**Kick-off: cordless robotic pool floor cleaner**

We supply a large home-and-garden group that reopens our price every year. It wants a battery robot that vacuums the floor of a family pool unattended, for owners who now push a pole and hose. This is an entry-to-middle product: cost comes before extras, and later price cuts must come from few parts and short assembly. Plan on 60,000 a year.

**Cleaning**
- Floors up to 100 m², with slopes up to 10°, in 130 minutes on one charge. Rated power is 50 W.
- It turns back at walls by itself. The owner can adapt its course to the shape of the pool, without an app.
- It picks up leaves and sand, holds back grains over 0.2 mm, and carries 2 litres or 1 kg of wet debris.

**Owner**
- One person lifts it out: at most 5.5 kg dry, and drained within 20 seconds.
- Emptying and rinsing need no tools.
- At rest it fits a shelf space 410 mm long, 370 mm wide and 330 mm high.
- It charges from the group's common adapter: 12.6 V, 2.2 A, with a 5.5 x 2.1 mm barrel plug.

**Environment and safety**
- IP68: 2 m deep for three hours, in chlorinated or salt water up to 30 °C. It dries in full sun.
- When it is assembled for use, a child's finger must not reach the moving blades (ISO 13857).
- It must not run on out of the water.

Processes, suppliers and layout are open. Bring me a concept with its load cases, and say plainly which targets are met, which are missed and which only a tank can settle.

**Design reasoning**

**What the pool asks**

Energy comes first. The adapter gives 12.6 V, which means three lithium cells in series, 11.1 V nominal. Three parallel strings of 3 Ah give 9 Ah, or 100 Wh. Spread over 130 minutes that is 46 W, so 50 W can be the ceiling but not the average: at a steady 50 W the pack lasts 120 minutes. I plan for a mean of 3 A and for limits of 4.5 A and 50 W.

The second load case is the slope. I estimate 0.8 kg of weight under water, so 10° asks for 7.8 N x sin 10° = 1.4 N, plus drag. The third is lifting out. Water, debris and ballast then pull on the lower half with 65 N.

**One jet instead of driven wheels**

The obvious layout has a pump for suction and geared motors for the wheels. That means at least two more motors, each with a reducer and a wet shaft seal. The pump has to throw its water out anyway, so I check whether the jet can do the driving. About 135 l/min through a 50 mm outlet leaves at 1.15 m/s, and 2.25 kg/s x 1.15 m/s = 2.6 N. That covers the slope with something left for drag, so the wheels can run free. The price is that it cleans floors only and cannot steer itself to a chosen spot.

To go back and forth, the jet must change ends. One propeller with a diverter valve needs an actuator in dirty water. I put a propeller on each end of one shaft and reverse the motor. Both have the same hand, so one blows its outlet flap open while the other sucks its flap shut. The idle propeller wastes some power, which I accept for having no valve drive.

The open flap stops at 60° and bends the jet. It hangs in a ring that the owner turns up to 40° each way, which puts the push off to one side and curves the path. Two bosses in arc slots set the limits. A greased O-ring, squeezed from 2 to 1.78 mm, holds the setting.

For the wall I compare a sprung bumper at each end with one paddle on the roof. The paddle needs one pivot and serves both directions. Its blade has about 4,000 mm². At 0.3 m/s the drag is about 0.22 N at 69 mm, or 0.015 N m. A 46 g stainless counterweight, 40 mm under the pivot, gives nearly the same moment when horizontal. The paddle therefore leans about 40° on the move and stands up when the robot stops. A magnet in its arm is read through the walls, so no wire leaves the sealed unit.

**Shaft, motor and two metres of water**

The motor is a bought brushless set, 40 mm across with an 8 mm stack, rated at 0.1 N m and 2,800 rpm. That is 29 W at the shaft. It takes the full 50 W from the pack. At the planned mean of 33 W only about 33 x 29/50 = 19 W reaches the shaft. The four lip seals take their friction from that, and a tank must show whether the rest keeps up the flow. The peak is 0.14 N m. I size the line for 0.28 N m. On the 4 mm propeller seat, the circle left inside the flat is 3.5 mm, which gives 33 MPa in the 316 shaft. There is no gearbox to seal or wear.

Two ball bearings, 112 mm apart, carry the shaft. A wave washer preloads them with 25 N, well above the jet's 2.6 N, so the shaft does not shuttle when it reverses. Each end has two lip seals with grease between them, on hard-chromed tracks.

At 50 W the motor loses about 21 W. A plastic end would trap that, so motor shell and end caps are die-cast A380, and the front cap stands in the pumped water. At an estimated 1.5 K/W the motor runs 32 K over the pool. Seats and sealing diameters are turned after casting.

Battery, motor and board share one housing of flame-retardant PC-ABS with 3 mm walls. Its polycarbonate lid closes on a 2.5 mm cord in a 1.8 mm groove with ten screws, 48 mm apart at most. The knob turns round a turret on the lid, and its magnet works a Hall switch, so the switch pierces nothing. The charging socket sits in the middle of the knob. Two electrodes in the floor tell the controller whether there is water.

**Dirt below, hands above**

Water enters through two floor openings of 118 x 22 mm, set off to opposite sides so that together they sweep about 180 mm. Flap doors shut them by their own weight when the pump stops. A flat filter closes the tray from above. A filter bag would hang in the flow and need turning inside out; the frame lifts off and rinses flat. Its 180 micron mesh has about 54,000 mm² clear of the frame, so the water reaches it at only 42 mm/s.

The tray is about 308 x 221 x 42 mm inside. After inlets, ballast and drain banks I count on 2.6 litres. Two steel plates of 0.4 kg lie on its floor under welded covers. The sealed unit's air sits high and the steel low, so the robot sinks wheels first.

The wheels are 120 mm polypropylene with plain bores on acetal stubs. Ordinary steel ball bearings would rust here. Two belly rollers, 7.5 mm off the floor, meet a crest before the tray does.

For lifting, eighteen floor slots of 7 x 11.7 mm give 1,474 mm². Silicone flaps close them under suction and fold down in air. Two acetal latches carry the 65 N. Half of that, 10.7 mm outside the screws, bends the 2.5 mm plate to about 7 MPa across the screw holes, and the pull draws the hooks inward.

**Moulds and the order of building**

At 60,000 a year nearly every plastic piece is injection moulded. The large sunlit covers are ASA, which keeps its colour; roof plate, dial ring and paddle are polycarbonate, hood and base ABS. Covers and end panels reach inward on lugs, so their joining screws stand upright and the outside shows none.

The rotor goes onto the shaft, then into the motor shell and onto the front cap. This drive slides through a 54 mm port of the housing, and the rear cap closes the other end. Battery cradle and board drop in together, and all six plugs go in from above before the lid. The unit is leak-tested, then gets its propellers and cages. End panels, roof shell and side covers meet on an inner hood, and two straps hold the sealed unit in it from below. Four screws release it for service. Every wire stays inside.

**Against the brief**

- Size: met, 367 x 330 x 294 mm at rest. In use, the open flap at the trailing end stands about 38 mm beyond the wheels.
- Mass: 4.7 kg by estimate, to be weighed.
- Power: met, 11.1 V x 4.5 A = 50 W. A freshly charged pack would give up to 57 W at that current, so the controller also limits power to 50 W.
- 130 minutes: met by calculation at the planned mean. 9 Ah at 3 A gives 180 minutes; 130 take 6.5 Ah, which leaves 2.5 Ah for ageing and for a pack that is not quite full. Cells of 2.2 Ah would give 132 minutes, and the charging diode alone takes more than the two spare ones. The 3 Ah cells cost more and charge for at least 4.1 hours at 2.2 A, instead of 3. All this rests on holding the flow at 33 W, which is to be tested; at a steady 50 W the pack falls short, with 120 minutes. If the tank asks for that much, the cells must grow to at least 3.3 Ah (a pack of 110 Wh), before any reserve.
- 100 m²: to be tested. At an estimated 16 m/min, turns included, it passes over the floor between three and four times, but its path is partly chance.
- 10° slope: to be tested. The flap tilts the jet, which may leave about 2.2 N.
- Turning at walls and stopping out of water: provided for, to be tested.
- Course setting: 40° each way by hand; how far that bends the path is to be tested.
- Debris: 2 litres met by estimate; 1 kg is in the latch load. Picking up leaves and sand: to be tested. The 0.18 mm mesh stops 0.2 mm grains, but its frame lies on the tray without a gasket, so that edge is to be tested.
- Draining in 20 seconds: I estimate 10 to 15, to be tested.
- Emptying without tools: met, two latches and a loose filter.
- Adapter: plug, voltage and current fit. The diode in the charging line drops a few tenths of a volt, so the pack does not fill completely.
- IP68: to be tested. Lip seals in gritty water are the wearing part.
- 30 °C water: motor at about 62 °C by estimate, to be tested. Chlorine, salt and sun: to be tested. Salt water stays an open risk for the end caps: A380 contains copper, touches stainless screws and has only paint on it. A low-copper alloy and a coating that also covers the turned seats must be settled before release.
- Finger guard: met. The outlet grid's seven vanes leave gaps of at most 5.6 mm, which asks for 20 mm; the blades lie 43 mm behind its face, and the bare tip of the shaft 35 mm. Six vanes would leave 6.6 mm, which asks for 40 mm, 5 more than the tip has. The seventh takes about 3% of the grid's open area, and with it a little flow. The filter covers the way in from below.
- Cost: not costed.
- Few parts and short assembly: not shown. The model has 88 screws; assembly has to be timed, and screws given up for snaps or welds, before a price is offered.

design.py (build123d, millimetres) builds the pieces and their assembly, and ends with product, the parts list, where each made piece names the folder of its shop programs. Its other words: bodies: what moves as one, the first standing still; joins: how the copies of a body hold; joints: a tree, each at 0 in the pose drawn; holds_by: the pair that keeps a setting, or hand, or load; stops: copies that meet at the end of a range; followers: pushed along until they touch; rolls: how it runs on the floor; cables: drawn only; order: each copy with the way it comes from, and how far; show: about six seconds of the product at work; along: threaded on before the wire is fixed; yearly: how many are made in a year; spec: the ratings, loads, sizes and flows of such a product; drives: what moves each axis; tools: tool points with their payload. Part 1 of 3:

FILE: design.py
"""Cordless pool floor cleaner: one double-ended propeller drive under a latched top, a flat filter and a wheeled debris tray."""

import math
from functools import cache

from build123d import *


# ---- Moulding
WALL = 2.5
DRAFT = 1  # degrees
LEAST_DRAFT = 0.6  # on walls that screw heads bear on, and in bores
GAP = 0.3  # between neighbouring covers
SMALL, MEDIUM, LARGE = 2.9, 3.5, 4.2  # thread-forming screws
PILOT = {SMALL: 2.3, MEDIUM: 2.8, LARGE: 3.4}
CLEAR = {SMALL: 3.2, MEDIUM: 3.9, LARGE: 4.6}
BOSS = {SMALL: 6, MEDIUM: 7, LARGE: 8.4}
LUG_T, LUG_WIDTH, LUG_RIB, LUG_TIP = 2, 8.8, 1.4, 5  # covers and end panels reach in on channels, so that all their screws stand upright

# ---- Axes
RIDE = 2.5  # the body's own datum lies this far above the floor
AXLE_X, AXLE_Z = 123.5, 57.5
PUMP_Z = 115
PADDLE_X, PADDLE_Z, PADDLE_SWING = -37.5, 178, 45
NOZZLE_TURN, FLAP_OPEN, DOOR_OPEN, KNOB_TURN = 40, 60, 70, 120

# ---- White skin. Each line that runs along the body: y and z in the middle; then, at SKIN_REF from it, how far it has moved in, and its drop as square and fourth-power terms
SKIN_REF, SKIN_END = 143, 170
SKIN_LINES = [
    (0, 206, 0, 19.5, 0),  # crown
    (52.5, 201.5, -6, 23.5, 0),  # roof crease
    (70, 199.6, 1, 32, -5),
    (86, 196.5, 5, 38, -10),  # roof edge
    (88, 192.3, 5.5, 43, -14),  # cove
    (93.5, 190.3, 7.5, 47, -17),
    (103.5, 183, 7.5, 47, -17),  # shoulder
    (109.6, 173.5, 7.5, 47, -17),  # top of the flank
]
FLANK_LEAN = 0.255
SKIRT = [(128.5, 83), (135, 78), (135.6, 67), (137, 65), (137.6, 40)]  # grip ledge and skirt, under the window
WAIST_Z, SKIRT_Z = 107, 53
ARCH_X, ARCH_Z, ARCH_R = 121.5, 58.5, 63
FENDER_R, BAND_R, FENDER_Y, FENDER_TUCK, FENDER_TIP_Z = 67.5, 78.5, 142.5, 8.5, 102
TIP_R = 9
PILLAR = [(167.6, 90), (167, 107), (149.5, 130), (141.6, 158), (139.5, 215)]  # the ends, seen from the side
BROW = [(138.5, 87), (147.5, 69), (152, 48), (155.5, 0)]  # and from above
BROW_Z, BROW_LEAN = 175, 3
MOUTH = [(100.6, 50), (99.4, 131), (95, 146.5), (82, 156.5), (68, 162), (48, 167.5), (0, 173.5)]  # opening for the end panel
SEAM_Z, SEAM = 188, [(109, 167), (109.6, 150), (112.6, 138), (119, 127), (121, 112)]  # edge of the side cover
CREASE_Y, CREASE_END, CREASE_DEEP = 97.1, 123, 0.9  # the seam runs on into the shell, and fades

# ---- Roof
CHANNEL_Y, CHANNEL_CROWN = 48, 280
CHANNEL = [(30, 200), (62, 198.3), (80, 196.5), (100, 190.5), (114, 187.8), (126, 199)]  # shelf, and the lip outside the grip
GRIP_X, GRIP_HALF, GRIP_SLOT_X, GRIP_SHELF_Z, GRIP_Z, GRIP_BUMP = (76, 107), 46, 89, 184, 176, (75, 190)
GRIP_LIP_Z = 183.5  # the slot's outer wall ends here, and the fingers hook under it
SEAT_Z, PLATE_HALF, PLATE_EDGE_Z, PLATE_Z = 190.5, 47.2, 195.5, 198.3
PLATE_BEVEL, PLATE_CROWN = (9, 2), 690
TEETH, TOOTH_PITCH, AIR_HOLE = 12, 7.6, (53.5, 34.2)
PLATE_SCREWS, PLATE_BOSS_Z = [(x, y) for x in (-31, 31) for y in (-31, 31)], SEAT_Z - 1  # the bosses locate in the shell
SHELL_SCREWS = [(x, y) for x in (-124, 124) for y in (-26, 26)]
HOOD_PEG, KEY_W = (0, -38), 4  # a peg keys the hood in the shell, and a rib the sealed unit in the hood
DIAL_R, DIAL_BORE, DIAL_SPIGOT, DIAL_DOTS, DIAL_OFF = 33.5, 24.6, 26.2, 7, -60

# ---- Side covers
WINDOW_Z, WINDOW_LOW, WINDOW_X, WINDOW_R, WINDOW_SUNK = 169.5, 110, 106, 81, 4.1
VENT_PITCH, VENT_Z, VENT_SIZE = 8, 180.5, (11, 3.4)
WINDOW_SCREWS, WINDOW_BOSS_Y = [(-62, 145), (0, 145), (62, 145)], 102
TAB_SCREWS, TAB_Z = [(-76, 80), (76, 80)], 166  # up into the shell
HOOD_SCREWS, HOOD_BOSS_L = [(-50, 96), (50, 96)], 7  # up through the hood's tier
LATCH_SCREWS, LATCH_Y = [(-20, 98), (20, 98)], 117
CATCH_Y, CATCH_Z, CATCH_PLAY = 127.2, 52, 0.3  # the latch lies against the sill's edge, with this play over its hook
LATCH = [(LATCH_Y, 104), (LATCH_Y, 92), (CATCH_Y + WALL, 64), (CATCH_Y + WALL, 47), (135.5, 43), (135.5, 38)]
LATCH_HALF, LATCH_TAB_HALF, LATCH_BARB = 30, 45, 1.6

# ---- Paddle: outline as y, z
BLADE = [(95, 195), (56, 238), (67, 277), (99, 291), (122, 270), (110.5, 231), (107, 192)]
BLADE_STEPS = [(0.86, 1), (0.74, 1.7), (0.62, 1.2), (0.5, 0.8)]  # each sunk or raised field: its size against the blade's, and half its thickness
BLADE_MIDDLE, BLADE_T = (91, 247), 4
PIVOT_D, PIVOT_FLAT, BARREL_D, PIVOT_Y, ARM_Y = 7.6, 3, 10, (80.3, 94.7), (72, 80)
BARREL_CORE, ARM_RECESS = (5, 17), 3.2  # the screw's head lies sunk in the arm, clear of the hood
ARM_LENGTH, WEIGHT_D, WEIGHT_H, WEIGHT_CHAMFER, PADDLE_MAGNET = 40, 22, 15, 0.5, (15, 4)

# ---- End panels and nozzles
FACE_X, FACE_Z, FACE_LEAN, FACE_BOW = 165, 92, 0.26, (4, 0.115)
BUMPER = [(135, 89.5), (166, 87.5), (174.5, 84.5), (177, 81), (179.2, 68), (179.5, 56.3)]
LEDGE = [(135, 96.5), (162.5, 95.5), (169, 88.5), (169.5, 70)]  # the bevel at the foot of the face
CORNER = [(135, 100), (164, 99.5), (164.5, 91), (169, 88), (175, 73), (177, 56.3)]
BUMPER_Y, CORNER_Y, CHEEK_X, LEDGE_PAD_Y = 102.5, 125, 143, 65
WELL_X, WELL_R, TUBE_R, TUBE_BORE = 146, 39, 28.6, 26
PANEL_SCREW_X, PANEL_SCREW_YS, PANEL_PAD = 126, (39, 76), 0.3  # down into pads on the hood's tunnel and tier
RING_R, RING_L, RING_BORE, RING_FLUTES, RING_SCREW_R, RING_BOSS = 37, 23, 25, 18, 33.4, 5.8
FLAP_R, FLAP_SEAT, FLAP_CHORD, HINGE_DROP, HINGE_OUT, KNUCKLE_R, KNUCKLE_HALF = 31, 19.5, 26, 28.5, 25.7, 2.5, 12.5
FLAP_PIN, HINGE_LUG, HEEL_L, HEEL_HALF = (2, 24), 6.4, 4.5, 10
RING_GLAND, RING_INDEX = 1.78, (1.4, 16)  # the greased 2 mm O-ring is squeezed by 11%; the rib that points at the ticks
VANES, VANE_PITCH, VANE_T, VANE_L, VANE_BAR_Y = 7, 6.65, 1.3, 8, 9  # a grid with gaps of 5.6, 35 before the shaft's tip and 43 before the blades, stops a child's finger (ISO 13857)

# ---- Inner hood: it closes the suction chamber under the open grip slots
HOOD_WALL, HOOD_X, HOOD_Y, HOOD_Z, HOOD_SKIRT_Z = 2.2, 137, 108, 64, 60
HOOD_TIER_Z, TUNNEL_Y, TUNNEL_Z, TOWER_HALF, TOWER_Z = 105, 54, 158, 70, 184.5
STRAP_X, STRAP_Y, STRAP_W = 30, 78, 15
AIR_BLEED = 4  # under each of the roof's air holes, so that the hood floods

# ---- Base and filter
FLOOR_Z, RIM_Z, BASE_Y = 13, 56, 125
BOW = [(140, FLOOR_Z), (168, 26), (179.5, RIM_Z)]
SKID, SKID_YS = [(134, 14), (152, 11), (163, 16), (169.5, 30), (150, 16.5)], (33, 70, 103)
SILLS = [(CATCH_Z, CATCH_Y, 42), (28.5, 125.6, 60), (19, 132, 60)]  # height, reach and half length; the middle one is a bead, and leaves a finger room under the latch
TRAY_X, TRAY_Y, TRAY_R, TRAY_Z = 156, 112.5, 16, 58
INLET_X, INLET_Y, INLET_Z, DOOR_X, DOOR_PIN = (86, 112), (-30, 92), 24, 115, 4
DOOR_TAIL_W, DOOR_TAIL_ANGLE = 8, 45  # the tails meet the floor at this angle, far from their dead centre
BALLAST_X, BALLAST_Y, BALLAST_T, BALLAST_NOTCH, BALLAST_SCREW_X, BALLAST_HOLE = (11, 70), 84, 6, (41, 23), 56, 8
BALLAST_GROOVE = 0.6  # in the floor: the cover's rim is welded into it
BALLAST_RELIEF, BALLAST_PIP, BALLAST_PIP_PITCH = 0.5, 1, 20  # the cover's roof clears the thickest plate, and bears on it with pips that melt down in welding
SPRUE_WELL = (45, 45, 11)
ROLLER_X, ROLLER_Z, ROLLER_D, ROLLER_W, ROLLER_PIN = 22, 15, 20, 6, (3, 16)
BRUSH_HALF, BRUSH_W, BRUSH_H, BRUSH_Z, BRUSH_SLOT, BRUSH_SCREWS = 100, 6, 5, 19, 3.8, [(18, 14.5), (-18, -14.5)]
BRUSH_TRIM = 17.5  # free length of the bristles: 1 more than the way to the floor
DRAIN_X, DRAIN_Y, DRAIN_SLOTS, DRAIN_PITCH, DRAIN_RIB = 55, (97.5, 109.2), 9, 9, 2
DRAIN_SLOPE = [(95, FLOOR_Z + WALL), (110.4, 46)]  # the mesh stands steep against the tray's wall, above the dirt
DRAIN_PEG_Y, DRAIN_PEG_PITCH, DRAIN_FLAP, DRAIN_TAB, DRAIN_MESH = 90.8, 25, (88, 19, 1), (29, 127), (84, 33, 1)
MOAT_HOLE, MOAT_XS, MOAT_YS = 5, (0, 33, 92, AXLE_X, 137.5), (16,)  # each pocket between tray and outer wall drains
FILTER_BAND, MESH_T, FILTER_RIB_X = 12, 0.3, 50

# ---- Wheels
WHEEL_R, WHEEL_W, WHEEL_Y, WHEEL_RIM, WEB_Z, HUB_Z = 60, 31, 134, (49, 55), 13, 22
SPOKES, SPOKE_W, SPOKE_Z, TREAD_GROOVES = 6, 8, 27.5, 18
AXLE_D, AXLE_HEAD_D, HUB_CAP_D, STUB_D, STUB_Y = 14, 19, 21.4, 9, 141

# ---- Sealed unit
TUB_HALF, TUB_WALL, TUB_Z, TUB_R, TUB_BILGE = 53, 3, (80, 175.5), 11, 20
CORD, GROOVE_W, GROOVE_DEEP, FLANGE_HALF, FLANGE_T, LID_T = 2.5, 3.3, 1.8, 64, 4.4, 3.5
LID_SCREW_R, LID_BOSS_L, LID_DOWEL = 60, 12, (54.5, 54.5)
LID_SCREWS = [(a * LID_SCREW_R, y) for a in (-1, 1) for y in (-42.5, 0, 42.5)] + [(x, b * LID_SCREW_R) for b in (-1, 1) for x in (-24, 24)]
LID_Z, TURRET_R, TURRET_Z, TURRET_STEP_Z = 182, 15.5, 207.5, 190
PORT_X, PORT_R, PORT_SCREW_R, PORT_RING = 62, 27, 34, (54, 2)
CAP_T, CAP_SPIGOT, CAP_R, CAP_KEY = 4, 8, 33.5, (3, 31.2)  # key: its width, and where it begins over the port
ELECTRODES, ELECTRODE, ELECTRODE_RING, ELECTRODE_BOSS = [(-8, -16), (8, -16)], (4, 12), (4.5, 1), 2  # pan-head screws, each on an O-ring
SOCKET_NECK, SOCKET_SHANK, SOCKET_RING, SOCKET_SEAT = (8, 10), 4.5, (8, 1.5), 4  # the O-ring seals between the socket's plain shank and the turret
KNOB_R, KNOB_Z, KNOB_RIBS, KNOB_MAGNET, KNOB_MAGNET_R, LENS_R, LENS_T = 24, (186, 210), 36, (5, 4), 19.4, 17.3, 2
FRICTION_RING, FRICTION_GAP = (31.4, 37.6, 3), 2  # foam under the knob, squeezed by a third
DETENT, DETENT_BALL, DETENT_OUT, DETENT_R, DETENT_ANGLE, DETENT_Z = (4, 5), 3, 1, 23, 180, 185.7  # a sprung ball holds the knob at off and on
LAMP_BOARD_R, LAMP_BOARD_Z, LAMP_SCREW_Y = 12.4, 192, 8.3
CELL_D, PACK_L, PACK_PLAY = 18.6, 66.5, (0.5, 0.3)  # 18650 cells at their largest, three in series by three in parallel; the length takes in strips, paper and sleeve
CRADLE_Z, CRADLE_T = 139, 1.8
BOARD_T, BOARD_Y, BOARD_Z, BOARD_SIZE, BOARD_SCREWS = 1.6, 46.2, 135, (80, 68), [(-35.5, 9.5), (19, 14), (-13, -22)]

# ---- Motor and propellers
STATOR_D, STATOR_BORE, STACK, END_TURNS, AIR_GAP, ROTOR_BORE, ROTOR_L, SLOTS, POLES = 40, 25.5, 8, 3.6, 0.4, 17, 12, 12, 14
MOTOR_X, MOTOR_HALF, MOTOR_SEAT, MOTOR_WALL, MOTOR_SCREW_R = 40.5, 13.5, 6.5, 2.2, 23
MOTOR_SCREW, MOTOR_SCREW_ANGLES, MOTOR_TAP = (3, 30), (40, 125), (2.5, 8, 6.5)  # uneven, so that the motor fits one way; tap drill, its depth and the thread's
GUARD_WALL, GUARD_BELL, GUARD_BORE, GUARD_END = 2, 9, 12.2, -54.4
MOTOR_BEARING, STEADY_BEARING, SEAL = (6, 15, 5), (6, 19, 6), (6, 16, 7)  # 696, 626 and the lip seal: bore, outside, width
CLIP = (4, 9, 0.7)  # groove, outside and thickness
SHAFT_D, SHAFT_HALF, HUB_PIN = 6, 128, (2, 16)
JOURNAL_D, JOURNAL_X, TRACK_D = SHAFT_D + 0.006, (-62, 58), 5.9  # k5 for the bearings, which pass clear over the seals' tracks; with their chrome these are 6 h11
PROP_SEAT_D, SHAFT_FLAT, THREAD_D, LEAD_IN = 4, 1.5, 3, (0.4, 20)  # flat and thread lie under the seals' lips; lead-in: its depth and angle
PROP_X, PROP_L, PROP_R, PROP_HUB_R, PROP_PITCH, PROP_SWEEP, BLADES, TIP_GAP = 107, 14.3, 26, 5, 42, 88, 3, 0.8
WASHERS = {"M3": (3.2, 9, 0.8), "M4": (4.3, 12, 1)}
CAGE_R, CAGE_BORE, CAGE_END, CAGE_WINDOWS = 29.6, 27, 133.4, (8, 9, 3)  # windows: first, width, count

# ---- Solder tag M4, and wave washer for the 626
SOLDER_TAG_HOLE = 4.3  # screw hole
SOLDER_TAG_RING = 7  # ring's outside diameter
SOLDER_TAG_T = 0.3  # sheet thickness
SOLDER_TAG_BEND = 5.5  # from the screw to the bend
SOLDER_TAG_TAIL = 8.5  # from the bend to the tail's end
SOLDER_TAG_WIDE = 3.5  # tail width
SOLDER_TAG_EYE = 1.6  # wire eye
SOLDER_TAG_ANGLE = 90  # the tail's rise from flat
WAVE_WASHER_OD = 18.6  # outer diameter
WAVE_WASHER_ID = 15.3  # inner diameter
WAVE_WASHER_T = 0.25  # sheet thickness
WAVE_WASHER_HIGH = 1  # working height, as drawn


# ======== Sketch and feature helpers


def across(x=0, y=0, z=0):
    """A plane that looks along +x, with y to the right and z up."""
    return Plane((x, y, z), x_dir=(0, 1, 0), z_dir=(1, 0, 0))


def side(x=0, y=0, z=0):
    """A plane that looks along -y, with x to the right and z up."""
    return Plane((x, y, z), x_dir=(1, 0, 0), z_dir=(0, -1, 0))


def level(x=0, y=0, z=0):
    return Plane((x, y, z))


def polar(r, degrees):
    return r * math.cos(math.radians(degrees)), r * math.sin(math.radians(degrees))


def slope(degrees):
    return math.tan(math.radians(degrees))


def figure(steps, on=Plane.XZ):
    """A closed sketch. A point draws a line, a list of two points an arc through them, a longer list a spline."""
    at = lambda p: on.from_local_coords((*p, 0))
    first = here = at(steps[0])
    edges = []
    for step in steps[1:]:
        points = [here, *map(at, step)] if isinstance(step, list) else [here, at(step)]
        edges.append(Edge.make_line(*points) if len(points) == 2 else Edge.make_three_point_arc(*points) if len(points) == 3 else Edge.make_spline(points))
        here = points[-1]
    if (here - first).length > 1e-6:
        edges.append(Edge.make_line(here, first))
    return Face(Wire(edges))


def moved_in(points, by):
    """The parallel of an open line, on its right-hand side."""
    ways = [(Vector(*b) - Vector(*a)).normalized() for a, b in zip(points, points[1:])]
    out = []
    for point, a, b in zip(points, ways[:1] + ways, ways + ways[-1:]):
        mitre = (a + b) / (1 + a.dot(b))
        out.append((point[0] + by * mitre.Y, point[1] - by * mitre.X))
    return out


def flipped(points):
    """The other half of a symmetric line, running on from it."""
    return [(-u, v) for u, v in reversed(points)]


def rounded(w, l, r, on):
    """A rectangle with round corners."""
    x, y, k = w / 2, l / 2, r * (1 - math.sqrt(0.5))
    if r <= 0:
        return figure([(x, y), (-x, y), (-x, -y), (x, -y)], on)
    return figure([(x, y - r), [(x - k, y - k), (x - r, y)], (r - x, y), [(k - x, y - k), (-x, y - r)], (-x, r - y), [(k - x, k - y), (r - x, -y)], (x - r, -y), [(x - k, k - y), (x, r - y)]], on)


def prism(face, way):
    return Solid.extrude(face, Vector(way))


def blend(*faces, ruled=True):
    return Solid.make_loft([f.outer_wire() for f in faces], ruled)


def block(on, w, l, h, r=0.0, draft=DRAFT):
    """A drafted block that stands on a plane, or hangs under it if h is negative."""
    less = abs(h) * slope(draft)
    with BuildPart() as part:
        extrude(rounded(w, l, r, on), abs(h), dir=on.z_dir * math.copysign(1, h), taper=draft) if r > max(less, 0) + 0.2 else add(blend(rounded(w, l, 0, on), rounded(w - 2 * less, l - 2 * less, 0, on.offset(h))))
    return part.part.solid()


def post(on, d, h, draft=0.0):
    """A round post that stands on a plane, or hangs under it if h is negative; a negative draft widens it away from the plane."""
    on = on if h > 0 else on.reverse()
    return Solid.make_cone(d / 2, d / 2 - abs(h) * slope(draft), abs(h), on) if draft else Solid.make_cylinder(d / 2, abs(h), on)


def boss(tip, screw, length):
    """A screw boss from its tip to its root."""
    return post(tip, BOSS[screw], length, -LEAST_DRAFT)


def pilot(mouth, screw, depth):
    """The cored hole of a thread-forming screw, with its lead-in."""
    r, on = PILOT[screw] / 2 + 0.05, mouth if depth > 0 else mouth.reverse()
    return on * Solid.revolve(figure([(0, 0), (r + 0.35, 0), (r, 0.4), (r - abs(depth) * slope(LEAST_DRAFT), abs(depth)), (0, abs(depth))]), 360, Axis.Z)


def lug(at, length, rib):
    """A channel that runs from a screw along +y to a wall, drafted along its length; its sides rise by rib toward the wall."""

    def section(y, high):
        grow = y * slope(LEAST_DRAFT)
        inner, outer, floor = LUG_WIDTH / 2 - grow, LUG_WIDTH / 2 + LUG_RIB + grow, LUG_T + grow
        half = [(outer, -grow), (outer, floor + high), (inner, floor + high), (inner, floor)]
        return figure(half + flipped(half), side(y=y))

    return at * blend(section(-LUG_TIP, 1), section(length, rib))


def ring(on, bore, d, h):
    return on * Solid.revolve(figure([(bore / 2, 0), (d / 2, 0), (d / 2, h), (bore / 2, h)]), 360, Axis.Z)


def sector(r0, r1, a0, a1, on):
    return figure([polar(r0, a0), polar(r1, a0), [polar(r1, (a0 + a1) / 2), polar(r1, a1)], polar(r0, a1), [polar(r0, (a0 + a1) / 2), polar(r0, a0)]], on)


def d_bore(d, flat, play, z):
    """For a shaft with a flat toward +x."""
    r, x = d / 2 + play, flat + play
    y = math.sqrt(r * r - x * x)
    return figure([(x, y), [(-r, 0), (x, -y)]], level(z=z))


def around(shape, count, start=0):
    return [shape.rotate(Axis.Z, start + k * 360 / count) for k in range(count)]


def four(shape):
    """A shape and its mirror images in the other three corners."""
    other = shape.mirror(Plane.YZ)
    return [shape, other, shape.rotate(Axis.Z, 180), other.rotate(Axis.Z, 180)]


CUT, KEEP = Mode.SUBTRACT, Mode.INTERSECT


# ======== The white skin. With inset, each body is the same shape that much further in


def skin_line(line, x):
    y, z, narrows, square, fourth = line
    u = (x / SKIN_REF) ** 2
    return y - narrows * u * u, z - square * u - fourth * u * u


def shoulder_drop(x):
    return SKIN_LINES[-1][1] - skin_line(SKIN_LINES[-1], x)[1]


def flank_y(x, z):
    y, top = skin_line(SKIN_LINES[-1], x)
    return y + FLANK_LEAN * (top - z)


def skin_section(x, inset):
    waist = flank_y(x, WAIST_Z)
    tuck = waist - flank_y(0, WAIST_Z)
    half = [skin_line(line, x) for line in SKIN_LINES] + [(waist, WAIST_Z)] + [(y + tuck * min(1, (x / SKIN_REF) ** 2 + 0.3), z) for y, z in SKIRT]
    p = moved_in(flipped(half[1:2]) + half, inset)[1:]
    p[-1] = (p[-1][0], SKIRT[-1][1] - inset)
    q = [(-y, z) for y, z in p]
    return figure([q[1], [p[0], p[1]], p[2:4], p[4:6], p[6:8], *p[8:], *q[:6:-1], [q[6], q[5]], [q[4], q[3]], [q[2], q[1]]], across(x))


@cache
def hull(inset):
    return blend(*(skin_section(SKIN_END * k / 5, inset) for k in range(-5, 6)), ruled=False)


def fender_section(angle, inset):
    """Band, cove, top and lip of the fender, on a ray from the middle of the arch."""
    dx, dz = polar(BAND_R, angle)
    wall = min(flank_y(ARCH_X + dx, ARCH_Z + dz), SKIRT[1][0] + (angle - 150) / 25)
    lip = FENDER_Y - FENDER_TUCK * ((185 - angle) / 137) ** 2
    band = wall + 1.6 * math.tanh((angle - 95) / 18)
    cove = min(13, 0.6 * (lip - band))
    edge = [(FENDER_R, lip)] if inset else [(FENDER_R, lip - 0.8), (FENDER_R - 0.8, lip)]
    p = moved_in([(BAND_R + 2, wall - 22), (BAND_R, band), (FENDER_R + 4.2, band + 0.33 * cove), (FENDER_R + 1, band + cove), *edge, (30, lip)], -inset)
    u, v = polar(1, angle)
    return figure([p[0], p[1], p[2:4], *p[4:], (p[-1][0], p[0][1])], Plane((ARCH_X, 0, ARCH_Z), x_dir=(u, 0, v), z_dir=(-v, 0, u)))


@cache
def fender(inset):
    return blend(*(fender_section(angle, inset) for angle in range(30, 201, 17)), ruled=False)


@cache
def ends(inset):
    """What lies between the two ends: pillars that lean back, and a bowed brow between them."""
    p = moved_in(PILLAR, -inset)
    q = [(-x, z) for x, z in p]
    brows = []
    for z in (PILLAR[1][1], PILLAR[-1][1] - 2):
        front = [(x - inset * 1.1 + (BROW_Z - z) * slope(BROW_LEAN), y) for x, y in BROW]
        front += [(x, -y) for x, y in front[-2::-1]]
        back = [(-x, -y) for x, y in front]
        brows.append(figure([front[0], front[1:], back[0], back[1:]], level(z=z)))
    with BuildPart() as part:
        extrude(figure([(p[0][0], 20), *p[:2], p[2:4], p[4], q[4], q[3], [q[2], q[1]], q[0], (q[0][0], 20)]), 2 * FENDER_Y, both=True)
        add(blend(*brows))
        x, y, r = PILLAR[0][0] + 1 - inset, FENDER_Y - FENDER_TUCK + 3 - inset, TIP_R - inset
        corner = lambda x, y, z: figure([(x, y - r - 3), [(x - 0.4 * r, y - 0.45 * r), (x - r - 5, y)], (x - r - 5, y + 9), (x + 9, y + 9), (x + 9, y - r - 3)], level(z=z))
        add(four(blend(corner(x + 0.5, y + 0.5, 90), corner(x - 0.5, y - 0.5, 125))), mode=CUT)  # rounds the fenders' tips
    return part.part


def grip(inset):
    """A hand's pocket: a slope down to a humped shelf, then the open slot."""
    plan = lambda x0, x1, half, r, z: rounded(x1 - x0 + 2 * inset, 2 * (half + inset), r + inset, level((x0 + x1) / 2, 0, z))
    shelf, bottom = GRIP_SHELF_Z - inset, GRIP_Z + 0.3 * (WALL - inset) if inset else GRIP_Z - 5
    hump_r, hump_z = GRIP_BUMP
    with BuildPart() as part:
        add(blend(plan(GRIP_X[0] + 7, GRIP_X[1] - 0.5, GRIP_HALF - 1, 4, shelf), plan(GRIP_X[0] - 1, GRIP_X[1], GRIP_HALF, 7, 202)))
        add(post(across(GRIP_SLOT_X - 0.8 - inset, 0, hump_z - hump_r), 2 * (hump_r - inset), -25, -3), mode=CUT)
        add(blend(plan(GRIP_SLOT_X + 0.6, GRIP_X[1] - 1.4, GRIP_HALF - 2, 3, bottom), plan(GRIP_SLOT_X, GRIP_X[1] - 0.9, GRIP_HALF - 1.4, 3.3, GRIP_SHELF_Z + 1)))
    return part.part


def grip_hook():
    """Room for the fingertips, under the lip outside the slot."""
    crown_z = CHANNEL[0][1] - CHANNEL_CROWN
    room = block(level(GRIP_X[1] + 0.5, 0, 165), 8, 2 * GRIP_HALF - 9, 25, draft=2)
    return room & post(across(GRIP_SLOT_X, 0, crown_z), 2 * (GRIP_LIP_Z - crown_z), 30)


def crease():
    """A step that carries the side cover's upper seam on along the shoulder."""

    def section(share):
        x, deep = SEAM[0][0] - 1 + share * (CREASE_END - SEAM[0][0] + 1), 0.7 * CREASE_DEEP * (1 - 1.1 * share)
        y, z = skin_line((CREASE_Y - deep, SEAM_Z - deep, *SKIN_LINES[-1][2:]), x)
        return figure([(y, z), (y + 6, z - 0.2), (y + 6, z + 6), (y - 0.2, z + 6)], across(x))

    return blend(*(section(k / 2) for k in range(3)), ruled=False)


@cache
def channel(inset):
    """The sunk strip along the roof: seat of the roof plate, shelves and grip slots."""
    p = moved_in(CHANNEL, inset)
    floor = [(p[-1][0], 150), *p[::-1], *flipped(p)[::-1], (-p[-1][0], 150)]
    crown = Axis((0, 0, CHANNEL[0][1] - CHANNEL_CROWN), (1, 0, 0))
    with BuildPart() as bed:
        revolve(figure(floor).rotate(crown, -15), crown, 30)
        add(block(level(z=SEAT_Z - inset), 2 * (PLATE_HALF + GAP + inset), 200, 20, draft=-2), mode=CUT)
    with BuildPart() as part:
        add(block(level(z=160), 2 * (p[-1][0] - 4), 2 * (CHANNEL_Y + inset - 1.8), 50, draft=-3.5))
        add(bed.part, mode=CUT)
        add(around(grip(inset), 2))
    return part.part


@cache
def skin(inset):
    with BuildPart() as part:
        add(hull(inset))
        add(four(fender(inset)))
        add(ends(inset), mode=KEEP)
        add(channel(inset), mode=CUT)
    return part.part


def arch(grow):
    """The opening over a wheel; it stops short of the fender's end wall."""
    return post(side(ARCH_X, 2 * FENDER_Y, ARCH_Z), 2 * (ARCH_R + grow), 2 * FENDER_Y - 92) & block(level(z=-20), 2 * (PILLAR[1][0] - WALL - 0.5 - grow), 600, 200, draft=0)


@cache
def skin_wall():
    with BuildPart() as part:
        add(skin(0))
        add(skin(WALL), mode=CUT)
        add(four(arch(0)), mode=CUT)
    return part.part


def mouth(grow, x):
    p = moved_in(MOUTH, grow)
    p[-1] = (0, p[-1][1])
    q = [(-y, z) for y, z in p]
    return figure([*p[:2], p[2:4], p[4:] + q[5:2:-1], [q[2], q[1]], q[0]], across(x))


def cover_outline(grow, y, bottom):
    top = [(x, SEAM_Z + grow - shoulder_drop(x)) for x in ((SEAM[0][0] + grow) * k / 4 for k in range(4, -5, -1))]
    edge = [(x + grow, z) for x, z in SEAM[1:]]
    other = [(-x, z) for x, z in edge]
    return figure([(edge[-1][0], bottom), edge[-1], edge[-2::-1] + top[:1], top[1:], other, (other[-1][0], bottom)], side(y=y))


def window_outline(grow, y):
    r, low = WINDOW_R - grow, WINDOW_LOW - grow
    top = [(x, WINDOW_Z + grow - shoulder_drop(x)) for x in ((WINDOW_X + grow) * k / 4 for k in range(4, -5, -1))]
    first, last = 100 - grow * 0.7, 180 - math.degrees(math.asin((low - ARCH_Z) / r))
    a, b, c = [(ARCH_X + u, ARCH_Z + v) for u, v in (polar(r, first), polar(r, (first + last) / 2), polar(r, last))]
    return figure([c, [b, a], top[0], top[1:], (-a[0], a[1]), flipped([c, b])], side(y=y))


def window_room(grow):
    """A prism through the flank on the window's outline, drafted outward."""
    return blend(window_outline(grow - 0.3, 92), window_outline(grow + 0.3, 140))


def make_top_shell():
    crown = Axis((0, 0, CHANNEL[0][1] - CHANNEL_CROWN), (1, 0, 0))
    on_crown = lambda shape, y: shape.rotate(crown, math.degrees(y / CHANNEL_CROWN))
    with BuildPart() as inside:
        add([boss(level(x, y, TUNNEL_Z), LARGE, 45) for x, y in SHELL_SCREWS])
        add([s for x, y in TAB_SCREWS for s in around(boss(level(x, y, TAB_Z + LUG_T), MEDIUM, 25), 2)])
        add(hull(WALL / 2), mode=KEEP)
        add(channel(WALL / 2), mode=CUT)
    with BuildPart() as shell:
        add(skin_wall())
        add(around(prism(cover_outline(0, 89, 10), (0, 70, 0)), 2), mode=CUT)
        add(block(level(z=FENDER_TIP_Z), 400, 400, -100, draft=0), mode=CUT)
        add(around(prism(mouth(0, 133), (50, 0, 0)), 2), mode=CUT)
        add(inside.part)
        add(around(grip_hook(), 2), mode=CUT)
        add(four(crease()), mode=CUT)
        tooth = blend(rounded(12, 4.4, 0, level(55.5, 0, 197.4)), rounded(6, 3.8, 0, level(52.8, 0, 199.9)))
        add([s for k in range(TEETH) if k not in (1, TEETH - 2) for s in around(on_crown(tooth, (k - (TEETH - 1) / 2) * TOOTH_PITCH), 2)])
        add(four(block(level(*AIR_HOLE, 190), 5, 4, 15, draft=0)), mode=CUT)
        add(block(level(PADDLE_X, 102, 180), 29, 15.4, 25, 3, draft=0), mode=CUT)  # the paddle's stem swings here
        add(post(level(z=SEAT_Z), 2 * DIAL_SPIGOT + 2, -5), mode=CUT)
        add([post(level(x, y, SEAT_Z), CLEAR[SMALL], -5) for x, y in PLATE_SCREWS], mode=CUT)
        add([post(level(x, y, PLATE_BOSS_Z), BOSS[SMALL] + 0.3, 2, -DRAFT) for x, y in PLATE_SCREWS], mode=CUT)
        add([pilot(level(x, y, TUNNEL_Z), LARGE, 28) for x, y in SHELL_SCREWS], mode=CUT)
        add([s for x, y in TAB_SCREWS for s in around(pilot(level(x, y, TAB_Z + LUG_T), MEDIUM, 14), 2)], mode=CUT)
        add(post(level(*HOOD_PEG, SEAT_Z), KEY_W + 0.6, -5), mode=CUT)
    return shell.part


def hood_side(z):
    return HOOD_Y - (z - HOOD_Z) * slope(LEAST_DRAFT)


def hood_end(z):
    return HOOD_X - (z - HOOD_Z) * slope(LEAST_DRAFT)


def window_seat(grow, sunk):
    with BuildPart() as part:
        add(window_room(grow))
        add(hull(sunk), mode=CUT)
    return part.part


def paddle_notch(grow):
    """A round pocket for the paddle's barrel; the stem meets its two slanted walls at the ends of its swing."""
    cos, sin = polar(1, PADDLE_SWING)

    def outline(more, y):
        r, t = BARREL_D / 2 + 0.6 + more, BLADE_T / 2 + more
        wall = [(t * cos + v * sin, v * cos - t * sin) for v in (math.sqrt(r * r - t * t), 25)]
        return figure([*wall, *flipped(wall), [(0, -r), wall[0]]], side(PADDLE_X, y, PADDLE_Z))

    return blend(outline(grow, PIVOT_Y[1] - grow), outline(grow + 25 * slope(LEAST_DRAFT), PIVOT_Y[1] + 25))


@cache
def make_side_cover():
    with BuildPart() as seat:
        add(window_room(WALL - 0.2))
        add(hull(WINDOW_SUNK + WALL - 0.2), mode=CUT)
        add([post(side(x, WINDOW_BOSS_Y - 2, z), BOSS[SMALL] + 4, -20, -DRAFT) for x, z in WINDOW_SCREWS])
        add([boss(side(x, LATCH_Y, z), MEDIUM, -25) for x, z in LATCH_SCREWS])
        add([lug(level(x, y, TAB_Z), 28, 4) for x, y in TAB_SCREWS])
        add([lug(level(x, y, HOOD_TIER_Z + HOOD_BOSS_L), 26, 7) for x, y in HOOD_SCREWS])
        add([boss(level(x, y, HOOD_TIER_Z), MEDIUM, HOOD_BOSS_L + 1) for x, y in HOOD_SCREWS])
        add(hull(WALL / 2), mode=KEEP)
    with BuildPart() as cover:
        add(skin_wall())
        add(prism(cover_outline(-GAP, 85, SKIRT_Z), (0, 70, 0)), mode=KEEP)
        add(seat.part & prism(cover_outline(-GAP - 0.3, 70, SKIRT_Z), (0, 85, 0)))
        add(window_seat(0, WINDOW_SUNK), mode=CUT)
        with BuildSketch(side(y=120, z=VENT_Z)):
            with GridLocations(VENT_PITCH, 1, 3, 1):
                SlotOverall(*VENT_SIZE, rotation=90)
        extrude(amount=30, mode=CUT)
        add([post(side(x, WINDOW_BOSS_Y, z), BOSS[SMALL] + 0.4, -20, -DRAFT) for x, z in WINDOW_SCREWS], mode=CUT)
        add([post(side(x, WINDOW_BOSS_Y, z), CLEAR[SMALL], 3) for x, z in WINDOW_SCREWS], mode=CUT)
        add([pilot(side(x, LATCH_Y, z), MEDIUM, -8.6) for x, z in LATCH_SCREWS], mode=CUT)
        add([post(level(x, y, TAB_Z - 1), CLEAR[MEDIUM], LUG_T + 2) for x, y in TAB_SCREWS], mode=CUT)
        add([pilot(level(x, y, HOOD_TIER_Z), MEDIUM, HOOD_BOSS_L + 1) for x, y in HOOD_SCREWS], mode=CUT)
    return cover.part


def make_paddle_cover():
    axis = side(PADDLE_X, PIVOT_Y[0], PADDLE_Z)
    with BuildPart() as bearing:
        add(paddle_notch(2))
        add(post(axis, PIVOT_D + 4.6, PIVOT_Y[0] - PIVOT_Y[1], -LEAST_DRAFT))
        add(hull(WALL / 2), mode=KEEP)
        add(prism(cover_outline(-GAP - 0.3, 70, SKIRT_Z), (0, 70, 0)), mode=KEEP)
    with BuildPart() as cover:
        add(make_side_cover())
        add(bearing.part)
        add(paddle_notch(0), mode=CUT)
        add(post(axis, PIVOT_D + 0.6, -20, LEAST_DRAFT), mode=CUT)
    return cover.part


def make_side_window():
    with BuildPart() as proud:  # the bevelled bands that follow the wheel arches
        add([post(side(x, 105, ARCH_Z), 2 * WINDOW_R + 36, -25, 35) for x in (-ARCH_X, ARCH_X)])
        add(hull(0.5), mode=KEEP)
    with BuildPart() as bosses:
        add([boss(side(x, WINDOW_BOSS_Y, z), SMALL, -20) for x, z in WINDOW_SCREWS])
        add(hull(WINDOW_SUNK - 1), mode=KEEP)
    with BuildPart() as window:
        add(hull(WINDOW_SUNK - 2.3))
        add(proud.part)
        add(window_room(-GAP), mode=KEEP)
        add(hull(WINDOW_SUNK - 0.1), mode=CUT)
        add(bosses.part)
        add([pilot(side(x, WINDOW_BOSS_Y, z), SMALL, -8.4) for x, z in WINDOW_SCREWS], mode=CUT)
    return window.part


def latch_sheet(thick):
    return prism(figure(LATCH + moved_in(LATCH, thick)[::-1], across(-LATCH_TAB_HALF - 5)), (2 * LATCH_TAB_HALF + 10, 0, 0))


def make_latch():
    face, top, low = LATCH[2][0] - WALL, LATCH[0][1], LATCH[-1][1]
    with BuildPart() as latch:
        add(latch_sheet(WALL))
        half = [(LATCH_TAB_HALF - 6, low), [(LATCH_TAB_HALF - 1.8, low + 1.8), (LATCH_TAB_HALF, low + 6)], (LATCH_TAB_HALF, 60), (LATCH_HALF, 72), (LATCH_HALF - 3, top)]
        other = [(3 - LATCH_HALF, top), (-LATCH_HALF, 72), (-LATCH_TAB_HALF, 60), (-LATCH_TAB_HALF, low + 6), [(1.8 - LATCH_TAB_HALF, low + 1.8), (6 - LATCH_TAB_HALF, low)]]
        extrude(figure(half + other), 200, both=True, mode=KEEP)
        ledge = CATCH_Z - CATCH_PLAY
        hook = [(face + 1, ledge), (CATCH_Y - LATCH_BARB, ledge), (CATCH_Y - LATCH_BARB, ledge - 1), (face + 1, ledge - 5.7)]
        extrude(figure(hook, across()), SILLS[0][2] - 4, both=True)
        add([post(side(x, LATCH_Y, z), CLEAR[MEDIUM], WALL) for x, z in LATCH_SCREWS], mode=CUT)
    return latch.part


def make_roof_plate():
    def dome(inset):
        corner = PLATE_HALF * math.sqrt(2) + 3
        top = PLATE_Z - inset
        with BuildPart() as part:
            add(block(level(z=SEAT_Z), 2 * (PLATE_HALF - inset), 2 * (PLATE_HALF - inset), 12, 1.5, 2))
            revolve(figure([(0, SEAT_Z), (corner, SEAT_Z), (corner, PLATE_EDGE_Z - inset - 0.5), [(52, top - 0.7), (DIAL_R + 5, top + 0.2)], (DIAL_R + 0.5, top), (0, top)]), Axis.Z, mode=KEEP)
            crown, (wide, drop) = Axis((0, 0, PLATE_Z - PLATE_CROWN), (1, 0, 0)), PLATE_BEVEL
            half = [(PLATE_HALF + wide, SEAT_Z - 5), (PLATE_HALF + wide, top - 2 * drop), (PLATE_HALF - 2 * wide, top + drop)]
            revolve(figure(half + flipped(half)).rotate(crown, -6), crown, 12, mode=KEEP)  # bevels both ends
        return part.part

    with BuildPart() as plate:
        add(dome(0))
        add(dome(2), mode=CUT)
        add([boss(level(x, y, PLATE_BOSS_Z), SMALL, PLATE_Z - PLATE_BOSS_Z - 1) for x, y in PLATE_SCREWS])
        add([pilot(level(x, y, PLATE_BOSS_Z), SMALL, 7.2) for x, y in PLATE_SCREWS], mode=CUT)
        add(post(level(z=SEAT_Z), 2 * DIAL_SPIGOT + 0.1, 12), mode=CUT)
    return plate.part


def make_dial_ring():
    with BuildPart() as dial:
        revolve(figure([(DIAL_BORE, -2.5), (DIAL_SPIGOT - 0.4, -2.5), (DIAL_SPIGOT, -2.1), (DIAL_SPIGOT, 0), (DIAL_R, 0), (DIAL_R, 1.1), (DIAL_R - 0.6, 1.7), (DIAL_BORE - 0.1, 1.7)]), Axis.Z)
        for k in range(DIAL_DOTS):  # from off to on
            add(post(level(*polar(DIAL_R - 3.5, DIAL_OFF + k * KNOB_TURN / (DIAL_DOTS - 1)), 1.3), 2.4 if k in (0, DIAL_DOTS - 1) else 1.2, 1), mode=CUT)
    return dial.part


def blade_outline(size, x):
    p = [(BLADE_MIDDLE[0] + (y - BLADE_MIDDLE[0]) * (1.12 * size - 0.12), BLADE_MIDDLE[1] + (z - BLADE_MIDDLE[1]) * (0.85 * size + 0.15) - PADDLE_Z) for y, z in BLADE]
    foot = [(p[-1][0], 0), (p[0][0], 0)] if size == 1 else []
    return figure([p[0], p[1], p[2:4], p[4], p[5:7], *foot], across(x))


def make_paddle():
    """Its axis is y; the blade stands up along z."""
    with BuildPart() as paddle:
        extrude(blade_outline(1, 0), BLADE_T / 2, both=True)
        before = BLADE_T / 2
        for size, half in BLADE_STEPS:
            add([prism(blade_outline(size, way * min(half, before)), (way * abs(half - before), 0, 0)) for way in (-1, 1)], mode=CUT if half < before else Mode.ADD)
            before = half
        add(post(side(y=BLADE[0][0]), BARREL_D, BLADE[0][0] - BLADE[-1][0] - 0.5))
        add(post(side(y=ARM_Y[0] + ARM_RECESS + 0.2), PIVOT_D, ARM_Y[0] + ARM_RECESS - BLADE[0][0] - 1))
        add(block(side(PIVOT_FLAT + 2, ARM_Y[1]), 4, PIVOT_D, 10, draft=0), mode=CUT)
        add(pilot(side(y=ARM_Y[0] + ARM_RECESS + 0.2), SMALL, -12), mode=CUT)
        add(post(side(y=BLADE[-1][0] + 0.5), *BARREL_CORE, DRAFT), mode=CUT)
    return paddle.part


def make_paddle_arm():
    """z runs along the paddle's axis; the arm hangs along -y."""
    length, floor = ARM_Y[1] - ARM_Y[0], PADDLE_MAGNET[1] + 1.5
    cup = level(y=-ARM_LENGTH)
    with BuildPart() as arm:
        add(post(level(), PIVOT_D + 5, length, DRAFT))
        add(post(cup, WEIGHT_D + 4.4, floor + 8, LEAST_DRAFT))
        add(block(level(y=-ARM_LENGTH / 2 + 3), 9, ARM_LENGTH - 10, WALL, draft=0))
        add(block(level(y=-ARM_LENGTH / 2 + 3), 2, ARM_LENGTH - 10, length - 1))
        add(post(cup.offset(1.5), WEIGHT_D + 0.04, floor + 8, -LEAST_DRAFT), mode=CUT)
        add(post(cup.offset(1.5), PADDLE_MAGNET[0] + 3.2, PADDLE_MAGNET[1], DRAFT))  # holds the magnet, and the weight seats on it
        add(post(cup.offset(1.5), PADDLE_MAGNET[0] + 0.1, PADDLE_MAGNET[1], -DRAFT), mode=CUT)
        add(blend(d_bore(PIVOT_D, PIVOT_FLAT, 0.01, 0), d_bore(PIVOT_D, PIVOT_FLAT, 0.09, length)).rotate(Axis.Z, 180), mode=CUT)
        add(post(level(), WASHERS["M3"][1] + 0.5, ARM_RECESS, DRAFT), mode=CUT)
    return arm.part


def make_counterweight():
    with BuildPart() as weight:
        Cylinder(WEIGHT_D / 2, WEIGHT_H, align=(Align.CENTER, Align.CENTER, Align.MIN))
        chamfer(weight.edges().filter_by(GeomType.CIRCLE), WEIGHT_CHAMFER)
    return weight.part


# ======== End panels and nozzles


def face_x(y, z):
    return FACE_X - FACE_LEAN * (z - FACE_Z) - (FACE_BOW[0] + FACE_BOW[1] * (z - FACE_Z)) * (y / 85) ** 2


def well(grow):
    return post(across(WELL_X - grow, 0, PUMP_Z), 2 * (WELL_R + grow), 45, -7)


@cache
def panel_body(inset):
    """All that lies behind the end panel's face: bowed middle, borders that come forward to the white rim, bumper and corners."""
    rows = []
    for z, rim, break_y in ((70, 169, 90), (100, 165.5, 88), (122, 151.5, 86), (142, 141.5, 83), (158, 137.5, 70), (180, 136.5, 60)):
        back = inset * 1.1
        lift = max(0, z - 158) * 0.42  # the border under the brow
        x = lambda y: face_x(y, z) + lift - back
        rows.append(figure([(120, -104.8), (rim - back, -104), (x(break_y), -break_y), [(x(0), 0), (x(break_y), break_y)], (rim - back, 104), (120, 104.8)], level(z=z)))
    bumper, corner = moved_in(BUMPER, inset), moved_in(CORNER, inset)
    profile = lambda p: [(120, p[0][1] + 0.5), *p[1:4], [p[4], (p[5][0], BUMPER[-1][1])], (p[5][0], 50), (120, 50)]
    taper = lambda y: blend(rounded(2 * y + 1.2, 200, 0, across(120, 0, 100)), rounded(2 * y - 1.2, 200, 0, across(190, 0, 100)))
    with BuildPart() as part:
        add(blend(*rows))
        add(prism(figure(profile(bumper), side(y=-150)), (0, 300, 0)) & taper(BUMPER_Y - inset))
        ledge = moved_in(LEDGE, inset)
        add(prism(figure([(120, ledge[0][1] + 0.5), *ledge[1:], (120, ledge[-1][1])], side(y=-150)), (0, 300, 0)) & taper(88 - inset))
        cheeks = prism(figure(profile(corner), side(y=-150)), (0, 300, 0)) & taper(CORNER_Y - inset)
        add(cheeks - blend(rounded(2 * MOUTH[0][0] - 4.6 + 2 * inset, 200, 0, across(119, 0, 100)), rounded(2 * MOUTH[0][0] - 2.2 + 2 * inset, 200, 0, across(190, 0, 100))))
        add(cheeks & prism(figure(profile(bumper), side(y=-150)), (0, 300, 0)))
        add(well(inset), mode=CUT)
    return part.part


def panel_outline(x):
    """Inside the white rim above; the full width under the fenders."""
    with BuildSketch(mode=Mode.PRIVATE):
        low = rounded(2 * CORNER_Y + 10, FENDER_TIP_Z - 0.6 - BUMPER[-1][1], 0, across(x, 0, (FENDER_TIP_Z - 0.6 + BUMPER[-1][1]) / 2))
    return prism(low, (70, 0, 0)) + (prism(mouth(-GAP, x), (70, 0, 0)) & block(level(z=80), 600, 600, 120, draft=0))


PANEL_SCREWS = [(way * y, z + PANEL_PAD) for y, z in zip(PANEL_SCREW_YS, (TUNNEL_Z, HOOD_TIER_Z)) for way in (-1, 1)]

def make_end_panel():
    axis = across(WELL_X, 0, PUMP_Z)
    with BuildPart() as bosses:
        for y, z in PANEL_SCREWS:  # each lug lies on the hood, and a web under it stops on the hood's end
            add(lug(Plane((PANEL_SCREW_X, y, z), x_dir=(0, -1, 0), z_dir=(0, 0, 1)), 38, 7))
            add(block(across(hood_end(z - 5) + 0.1, y, z - 2), 1.4, 6, 28, draft=-LEAST_DRAFT))
        add(panel_body(WALL / 2), mode=KEEP)
    with BuildPart() as panel:
        add(panel_body(0))
        add(panel_body(WALL), mode=CUT)
        add(panel_outline(131), mode=KEEP)
        add(block(level(CHEEK_X - 25, 0, 40), 50, 300, FENDER_TIP_Z - 39, draft=0), mode=CUT)  # clear of the axles' towers
        add(bosses.part)
        add([block(across(LEDGE[2][0] - 1, y, BUMPER[2][1] + 1.3), 13, 2.4, 5.5, draft=2) for y in (-LEDGE_PAD_Y, LEDGE_PAD_Y)])
        front, back = FLAP_SEAT - WALL, CAGE_END + 0.6 - WELL_X
        add(axis * Solid.revolve(figure([(0, back), (TUBE_R - 0.6, back), (TUBE_R - 0.2, back + 0.6), (TUBE_R + 0.02, -1), (TUBE_R - 0.17, front - 0.6), (TUBE_R - 0.7, front), (0, front)]), 360, Axis.Z))
        vanes = [block(across(WELL_X + front, 0, PUMP_Z + (k - (VANES - 1) / 2) * VANE_PITCH), 2 * TUBE_R, VANE_T, -VANE_L) for k in range(VANES)]
        vanes += [block(across(WELL_X + front, y, PUMP_Z), VANE_T, 2 * TUBE_R, -VANE_L) for y in (-VANE_BAR_Y, VANE_BAR_Y)]
        add(post(axis.offset(front), 2 * TUBE_BORE, back - front, -0.7) - vanes, mode=CUT)
        with BuildSketch(axis):  # the ring's bosses run in these, and stop at their ends
            for middle in (0, 180):
                SlotArc(Edge.make_circle(RING_SCREW_R, start_angle=middle - NOZZLE_TURN, end_angle=middle + NOZZLE_TURN), RING_BOSS + 0.5)
        extrude(amount=-WALL, mode=CUT)
        for k in range(-2, 3):  # ticks, 20 degrees apart
            y, z = polar(WELL_R + 5, 90 + k * NOZZLE_TURN / 2)
            tick = block(across(0, 0, 0), 1, 5, 5, draft=0).rotate(Axis.X, k * NOZZLE_TURN / 2)
            add(tick.translate((face_x(y, PUMP_Z + z) - 0.9, y, PUMP_Z + z)), mode=CUT)
        add([post(level(PANEL_SCREW_X, y, z - 1), CLEAR[MEDIUM], LUG_T + 2) for y, z in PANEL_SCREWS], mode=CUT)
    return panel.part


def flap_outline(grow, z):
    r, chord = FLAP_R + grow, FLAP_CHORD + grow
    half = math.sqrt(r * r - chord * chord)
    return figure([(half, -chord), [(0, r), (-half, -chord)]], level(z=z))


def make_nozzle_ring():
    """z runs outward along the jet from the ring's back; the hinge is at -y."""
    back, sleeve = FLAP_SEAT - WALL, TUBE_R + 0.25
    with BuildPart() as nozzle:
        revolve(figure([(RING_R - 2.2, 0), (RING_R, 0), (RING_R - 0.6, RING_L - 2), (RING_R - 2.2, RING_L), (RING_BORE, RING_L), (RING_BORE, back), (sleeve - 0.15, back), (sleeve, 2.8),
                        (TUBE_R + RING_GLAND, 2.8), (TUBE_R + RING_GLAND, 0.4), (TUBE_R + 2.1, 0), (TUBE_R + 3, 0), (TUBE_R + 3.3, back + 1.5), (RING_R - 2.7, back + 1.5)]), Axis.Z)
        add(blend(flap_outline(GAP, FLAP_SEAT), flap_outline(GAP + 0.1, RING_L)), mode=CUT)
        add(around(blend(rounded(2, 2.4, 0, level(RING_R + 0.4, 0, 3)), rounded(3, 3.2, 0, level(RING_R - 0.2, 0, RING_L))), RING_FLUTES), mode=CUT)
        add(block(level(0, RING_R - 0.5), RING_INDEX[0], 2, RING_INDEX[1], draft=LEAST_DRAFT))
        add(around(post(level(RING_SCREW_R, 0, -WALL - 0.5), RING_BOSS, back + 5, -LEAST_DRAFT) & post(level(z=-WALL - 1), 2 * RING_R - 1.1, RING_L), 2))
        add(around(pilot(level(RING_SCREW_R, 0, -WALL - 0.5), SMALL, 11), 2), mode=CUT)
        eye = figure([(-HINGE_DROP - 2.9, RING_L - 1), (-HINGE_DROP - 2.7, HINGE_OUT), [(-HINGE_DROP - 0.3, HINGE_OUT + 2.4), (2.1 - HINGE_DROP, HINGE_OUT)], (2.1 - HINGE_DROP, RING_L - 1)], across())
        extrude(eye, HINGE_LUG / 2, both=True)
        add(post(across(-HINGE_LUG / 2, -HINGE_DROP, HINGE_OUT), FLAP_PIN[0], HINGE_LUG), mode=CUT)
    return nozzle.part


HEEL_ROOT = polar(HINGE_OUT - RING_L, 270 - FLAP_OPEN)
HEEL_TIP = tuple(a + b for a, b in zip(HEEL_ROOT, polar(HEEL_L, 180 - FLAP_OPEN)))


def hinge_notch():
    """Parts the flap's hinge into two knuckles, either side of the ring's lug."""
    notch = [(-FLAP_CHORD - 12, FLAP_SEAT - 1), (-FLAP_CHORD, FLAP_SEAT - 1), (-FLAP_CHORD, FLAP_SEAT + WALL), (3 - FLAP_CHORD, FLAP_SEAT + WALL), (3 - FLAP_CHORD, 40), (-FLAP_CHORD - 12, 40)]
    return prism(figure(notch, across(-10)), (20, 0, 0)) & block(level(z=FLAP_SEAT - 1), HINGE_LUG + 2 * GAP, 100, 25, draft=-LEAST_DRAFT)


def make_outlet_flap():
    """Drawn shut, in the ring's coordinates."""
    top, dish = FLAP_SEAT + WALL, RING_BORE - 1.2
    hinge = across(0, -HINGE_DROP, HINGE_OUT)
    with BuildPart() as flap:
        revolve(figure([(0, FLAP_SEAT - 2.3), (dish - 0.8, FLAP_SEAT - 2.3), (dish, FLAP_SEAT), (FLAP_R + 1, FLAP_SEAT), (FLAP_R + 1, top), (dish + 1.5, top), (dish + 1.2, top - 1), (dish - 0.8, top - 1), (dish - 1.3, FLAP_SEAT - 0.3), (0, FLAP_SEAT - 0.3)]), Axis.Z)
        extrude(flap_outline(0, 0), 40, dir=(0, 0, 1), mode=KEEP)
        add(post(hinge.offset(-KNUCKLE_HALF), 2 * KNUCKLE_R, 2 * KNUCKLE_HALF))
        extrude(figure([(HINGE_DROP - FLAP_CHORD, top - HINGE_OUT - 1), (4.8, top - HINGE_OUT - 1), (KNUCKLE_R - 0.1, 0.5), (1, 0), (1, -1.5), (HINGE_DROP - FLAP_CHORD - 0.2, -2.2)], hinge), KNUCKLE_HALF, both=True)
        heel = [(0, 0), HEEL_ROOT, HEEL_TIP, (-2.5, 3.8), (1.5, 3), (KNUCKLE_R, 0)]  # meets the ring's face when the flap is open
        extrude(figure(heel, hinge), HEEL_HALF, both=True)
        add(hinge_notch(), mode=CUT)
        add([post(hinge, FLAP_PIN[0] + 0.2, way * KNUCKLE_HALF, -LEAST_DRAFT) for way in (-1, 1)], mode=CUT)
    return flap.part


# ======== Inner hood, filter and base


@cache
def hood_body(inset):
    low = HOOD_Z - 1
    half = moved_in([(0, TUNNEL_Z), (TUNNEL_Y - 1.5, TUNNEL_Z), (TUNNEL_Y, HOOD_TIER_Z), (hood_side(HOOD_TIER_Z), HOOD_TIER_Z), (hood_side(low), low)], inset)[1:]
    half[-1] = (half[-1][0], low)
    with BuildPart() as part:
        with BuildSketch(across()) as section:
            add(figure(half + flipped(half), Plane.XY))
            for y, z, r in ((*half[0], 9 - inset), (*half[1], 3 + inset), (*half[2], 4 - inset)):
                fillet([v for v in section.vertices() if math.hypot(abs(v.X) - y, v.Y - z) < 0.01], r)
        extrude(amount=HOOD_X + 5, both=True)
        add(block(level(z=low), 2 * (hood_end(low) - inset), 240, 120, draft=LEAST_DRAFT), mode=KEEP)
        add(block(level(z=90), 2 * (TOWER_HALF - inset), 2 * (TOWER_HALF - inset), TOWER_Z - 90 - inset, 12 - inset))
    return part.part


def hood_rebate():
    """The hood sits on the filter's rim, and its skirt locates it there."""
    return blend(tray_outline(-0.8, HOOD_SKIRT_Z), tray_outline(-0.25, HOOD_SKIRT_Z + 1), tray_outline(-0.1, HOOD_Z))


def make_inner_hood():
    with BuildPart() as hood:
        add(hood_body(0))
        add(blend(tray_outline(-2.4, HOOD_SKIRT_Z), tray_outline(-2.2, HOOD_Z + WALL)))
        add([hood_body(HOOD_WALL), hood_rebate()], mode=CUT)
        for x in (-STRAP_X, STRAP_X):
            for y in (-STRAP_Y, STRAP_Y):
                add(boss(level(x, y, TUB_Z[0]), LARGE, HOOD_TIER_Z - TUB_Z[0] - 1))
                add(blend(rounded(1.2, 7, 0, level(x, y + math.copysign(4, y), TUB_Z[0] + 3)), rounded(1.8, 18, 0, level(x, y + math.copysign(10, y), HOOD_TIER_Z - 1))))
                add(pilot(level(x, y, TUB_Z[0]), LARGE, HOOD_TIER_Z - TUB_Z[0] - 2), mode=CUT)
        add(post(level(z=TOWER_Z), 2 * DIAL_SPIGOT + 2, -5), mode=CUT)
        add(four(post(level(*AIR_HOLE, TOWER_Z), AIR_BLEED, -5)), mode=CUT)
        add([post(level(x, y, TUNNEL_Z), CLEAR[LARGE], -5) for x, y in SHELL_SCREWS], mode=CUT)
        add(around(post(across(HOOD_X - 5, 0, PUMP_Z), 2 * TUBE_R + 0.3, 8), 2), mode=CUT)
        add([s for y, z in PANEL_SCREWS for s in around(boss(level(PANEL_SCREW_X, y, z - 10.5), MEDIUM, 9.5), 2)])
        add([s for y, z in PANEL_SCREWS for s in around(boss(level(PANEL_SCREW_X, y, z), MEDIUM, -1), 2)])
        add([s for y, z in PANEL_SCREWS for s in around(pilot(level(PANEL_SCREW_X, y, z), MEDIUM, -8.5), 2)], mode=CUT)
        add([s for x, y in HOOD_SCREWS for s in around(post(level(x, y, HOOD_TIER_Z), CLEAR[MEDIUM], -5), 2)], mode=CUT)
        add(block(level(0, -DIAL_SPIGOT, TOWER_Z), KEY_W + 0.5, 8.5, -5, draft=0), mode=CUT)
        add(post(level(*HOOD_PEG, TOWER_Z), KEY_W, SEAT_Z - TOWER_Z, 2))
    return hood.part


def tray_outline(inset, z):
    return rounded(2 * (TRAY_X - inset), 2 * (TRAY_Y - inset), TRAY_R - inset, level(z=z))


MESH_INSET = 6.5


def make_filter_frame():
    """z = 0 lies on the tray's rim."""
    band, top = 2.2, HOOD_Z - TRAY_Z
    with BuildPart() as frame:
        add(blend(tray_outline(0, 0), tray_outline(0.1, top)))
        add(blend(tray_outline(2.2, band), tray_outline(2.05, top)), mode=CUT)
        add(blend(tray_outline(FILTER_BAND, 0), tray_outline(FILTER_BAND, top)), mode=CUT)
        add(blend(tray_outline(2.6, 0), tray_outline(2.9, -5)) - blend(tray_outline(4.6, 0), tray_outline(4.4, -5)))  # locates it in the tray
        for x, w, l in ((0, 2 * TRAY_X - 3, 0), (-FILTER_RIB_X, 0, 2 * TRAY_Y - 3), (FILTER_RIB_X, 0, 2 * TRAY_Y - 3)):
            add(block(level(x), w or 6, l or 6, band, draft=0))
            add(block(level(x, 0, band), w or 1.6, l or 1.6, top - band - 0.8))
    return frame.part


def make_filter_mesh():
    with BuildPart() as mesh:
        extrude(rounded(2 * (TRAY_X - MESH_INSET), 2 * (TRAY_Y - MESH_INSET), TRAY_R - MESH_INSET, level()), MESH_T)
    return mesh.part


def base_side(z):
    return BASE_Y - (RIM_Z - z) * slope(DRAFT)


@cache
def base_body(inset, top=RIM_Z):
    p = [(BOW[0][0], FLOOR_Z + inset), (BOW[1][0] - 0.7 * inset, BOW[1][1] + 0.7 * inset), (BOW[2][0] - inset, RIM_Z)]
    q = [(-x, z) for x, z in p]
    above = [(p[2][0] + 0.5, top), (q[2][0] - 0.5, top), q[2]] if top > RIM_Z else [q[2]]
    with BuildPart() as part:
        extrude(figure([p[0], p[1:], *above, [q[1], q[0]]]), 2 * BASE_Y, both=True)
        with BuildSketch(across()) as section:
            Polygon(*[(way * (base_side(z) - inset), z) for way, z in ((-1, FLOOR_Z - 1), (1, FLOOR_Z - 1), (1, top + 1), (-1, top + 1))], align=None)
        extrude(amount=200, both=True, mode=KEEP)
    return part.part
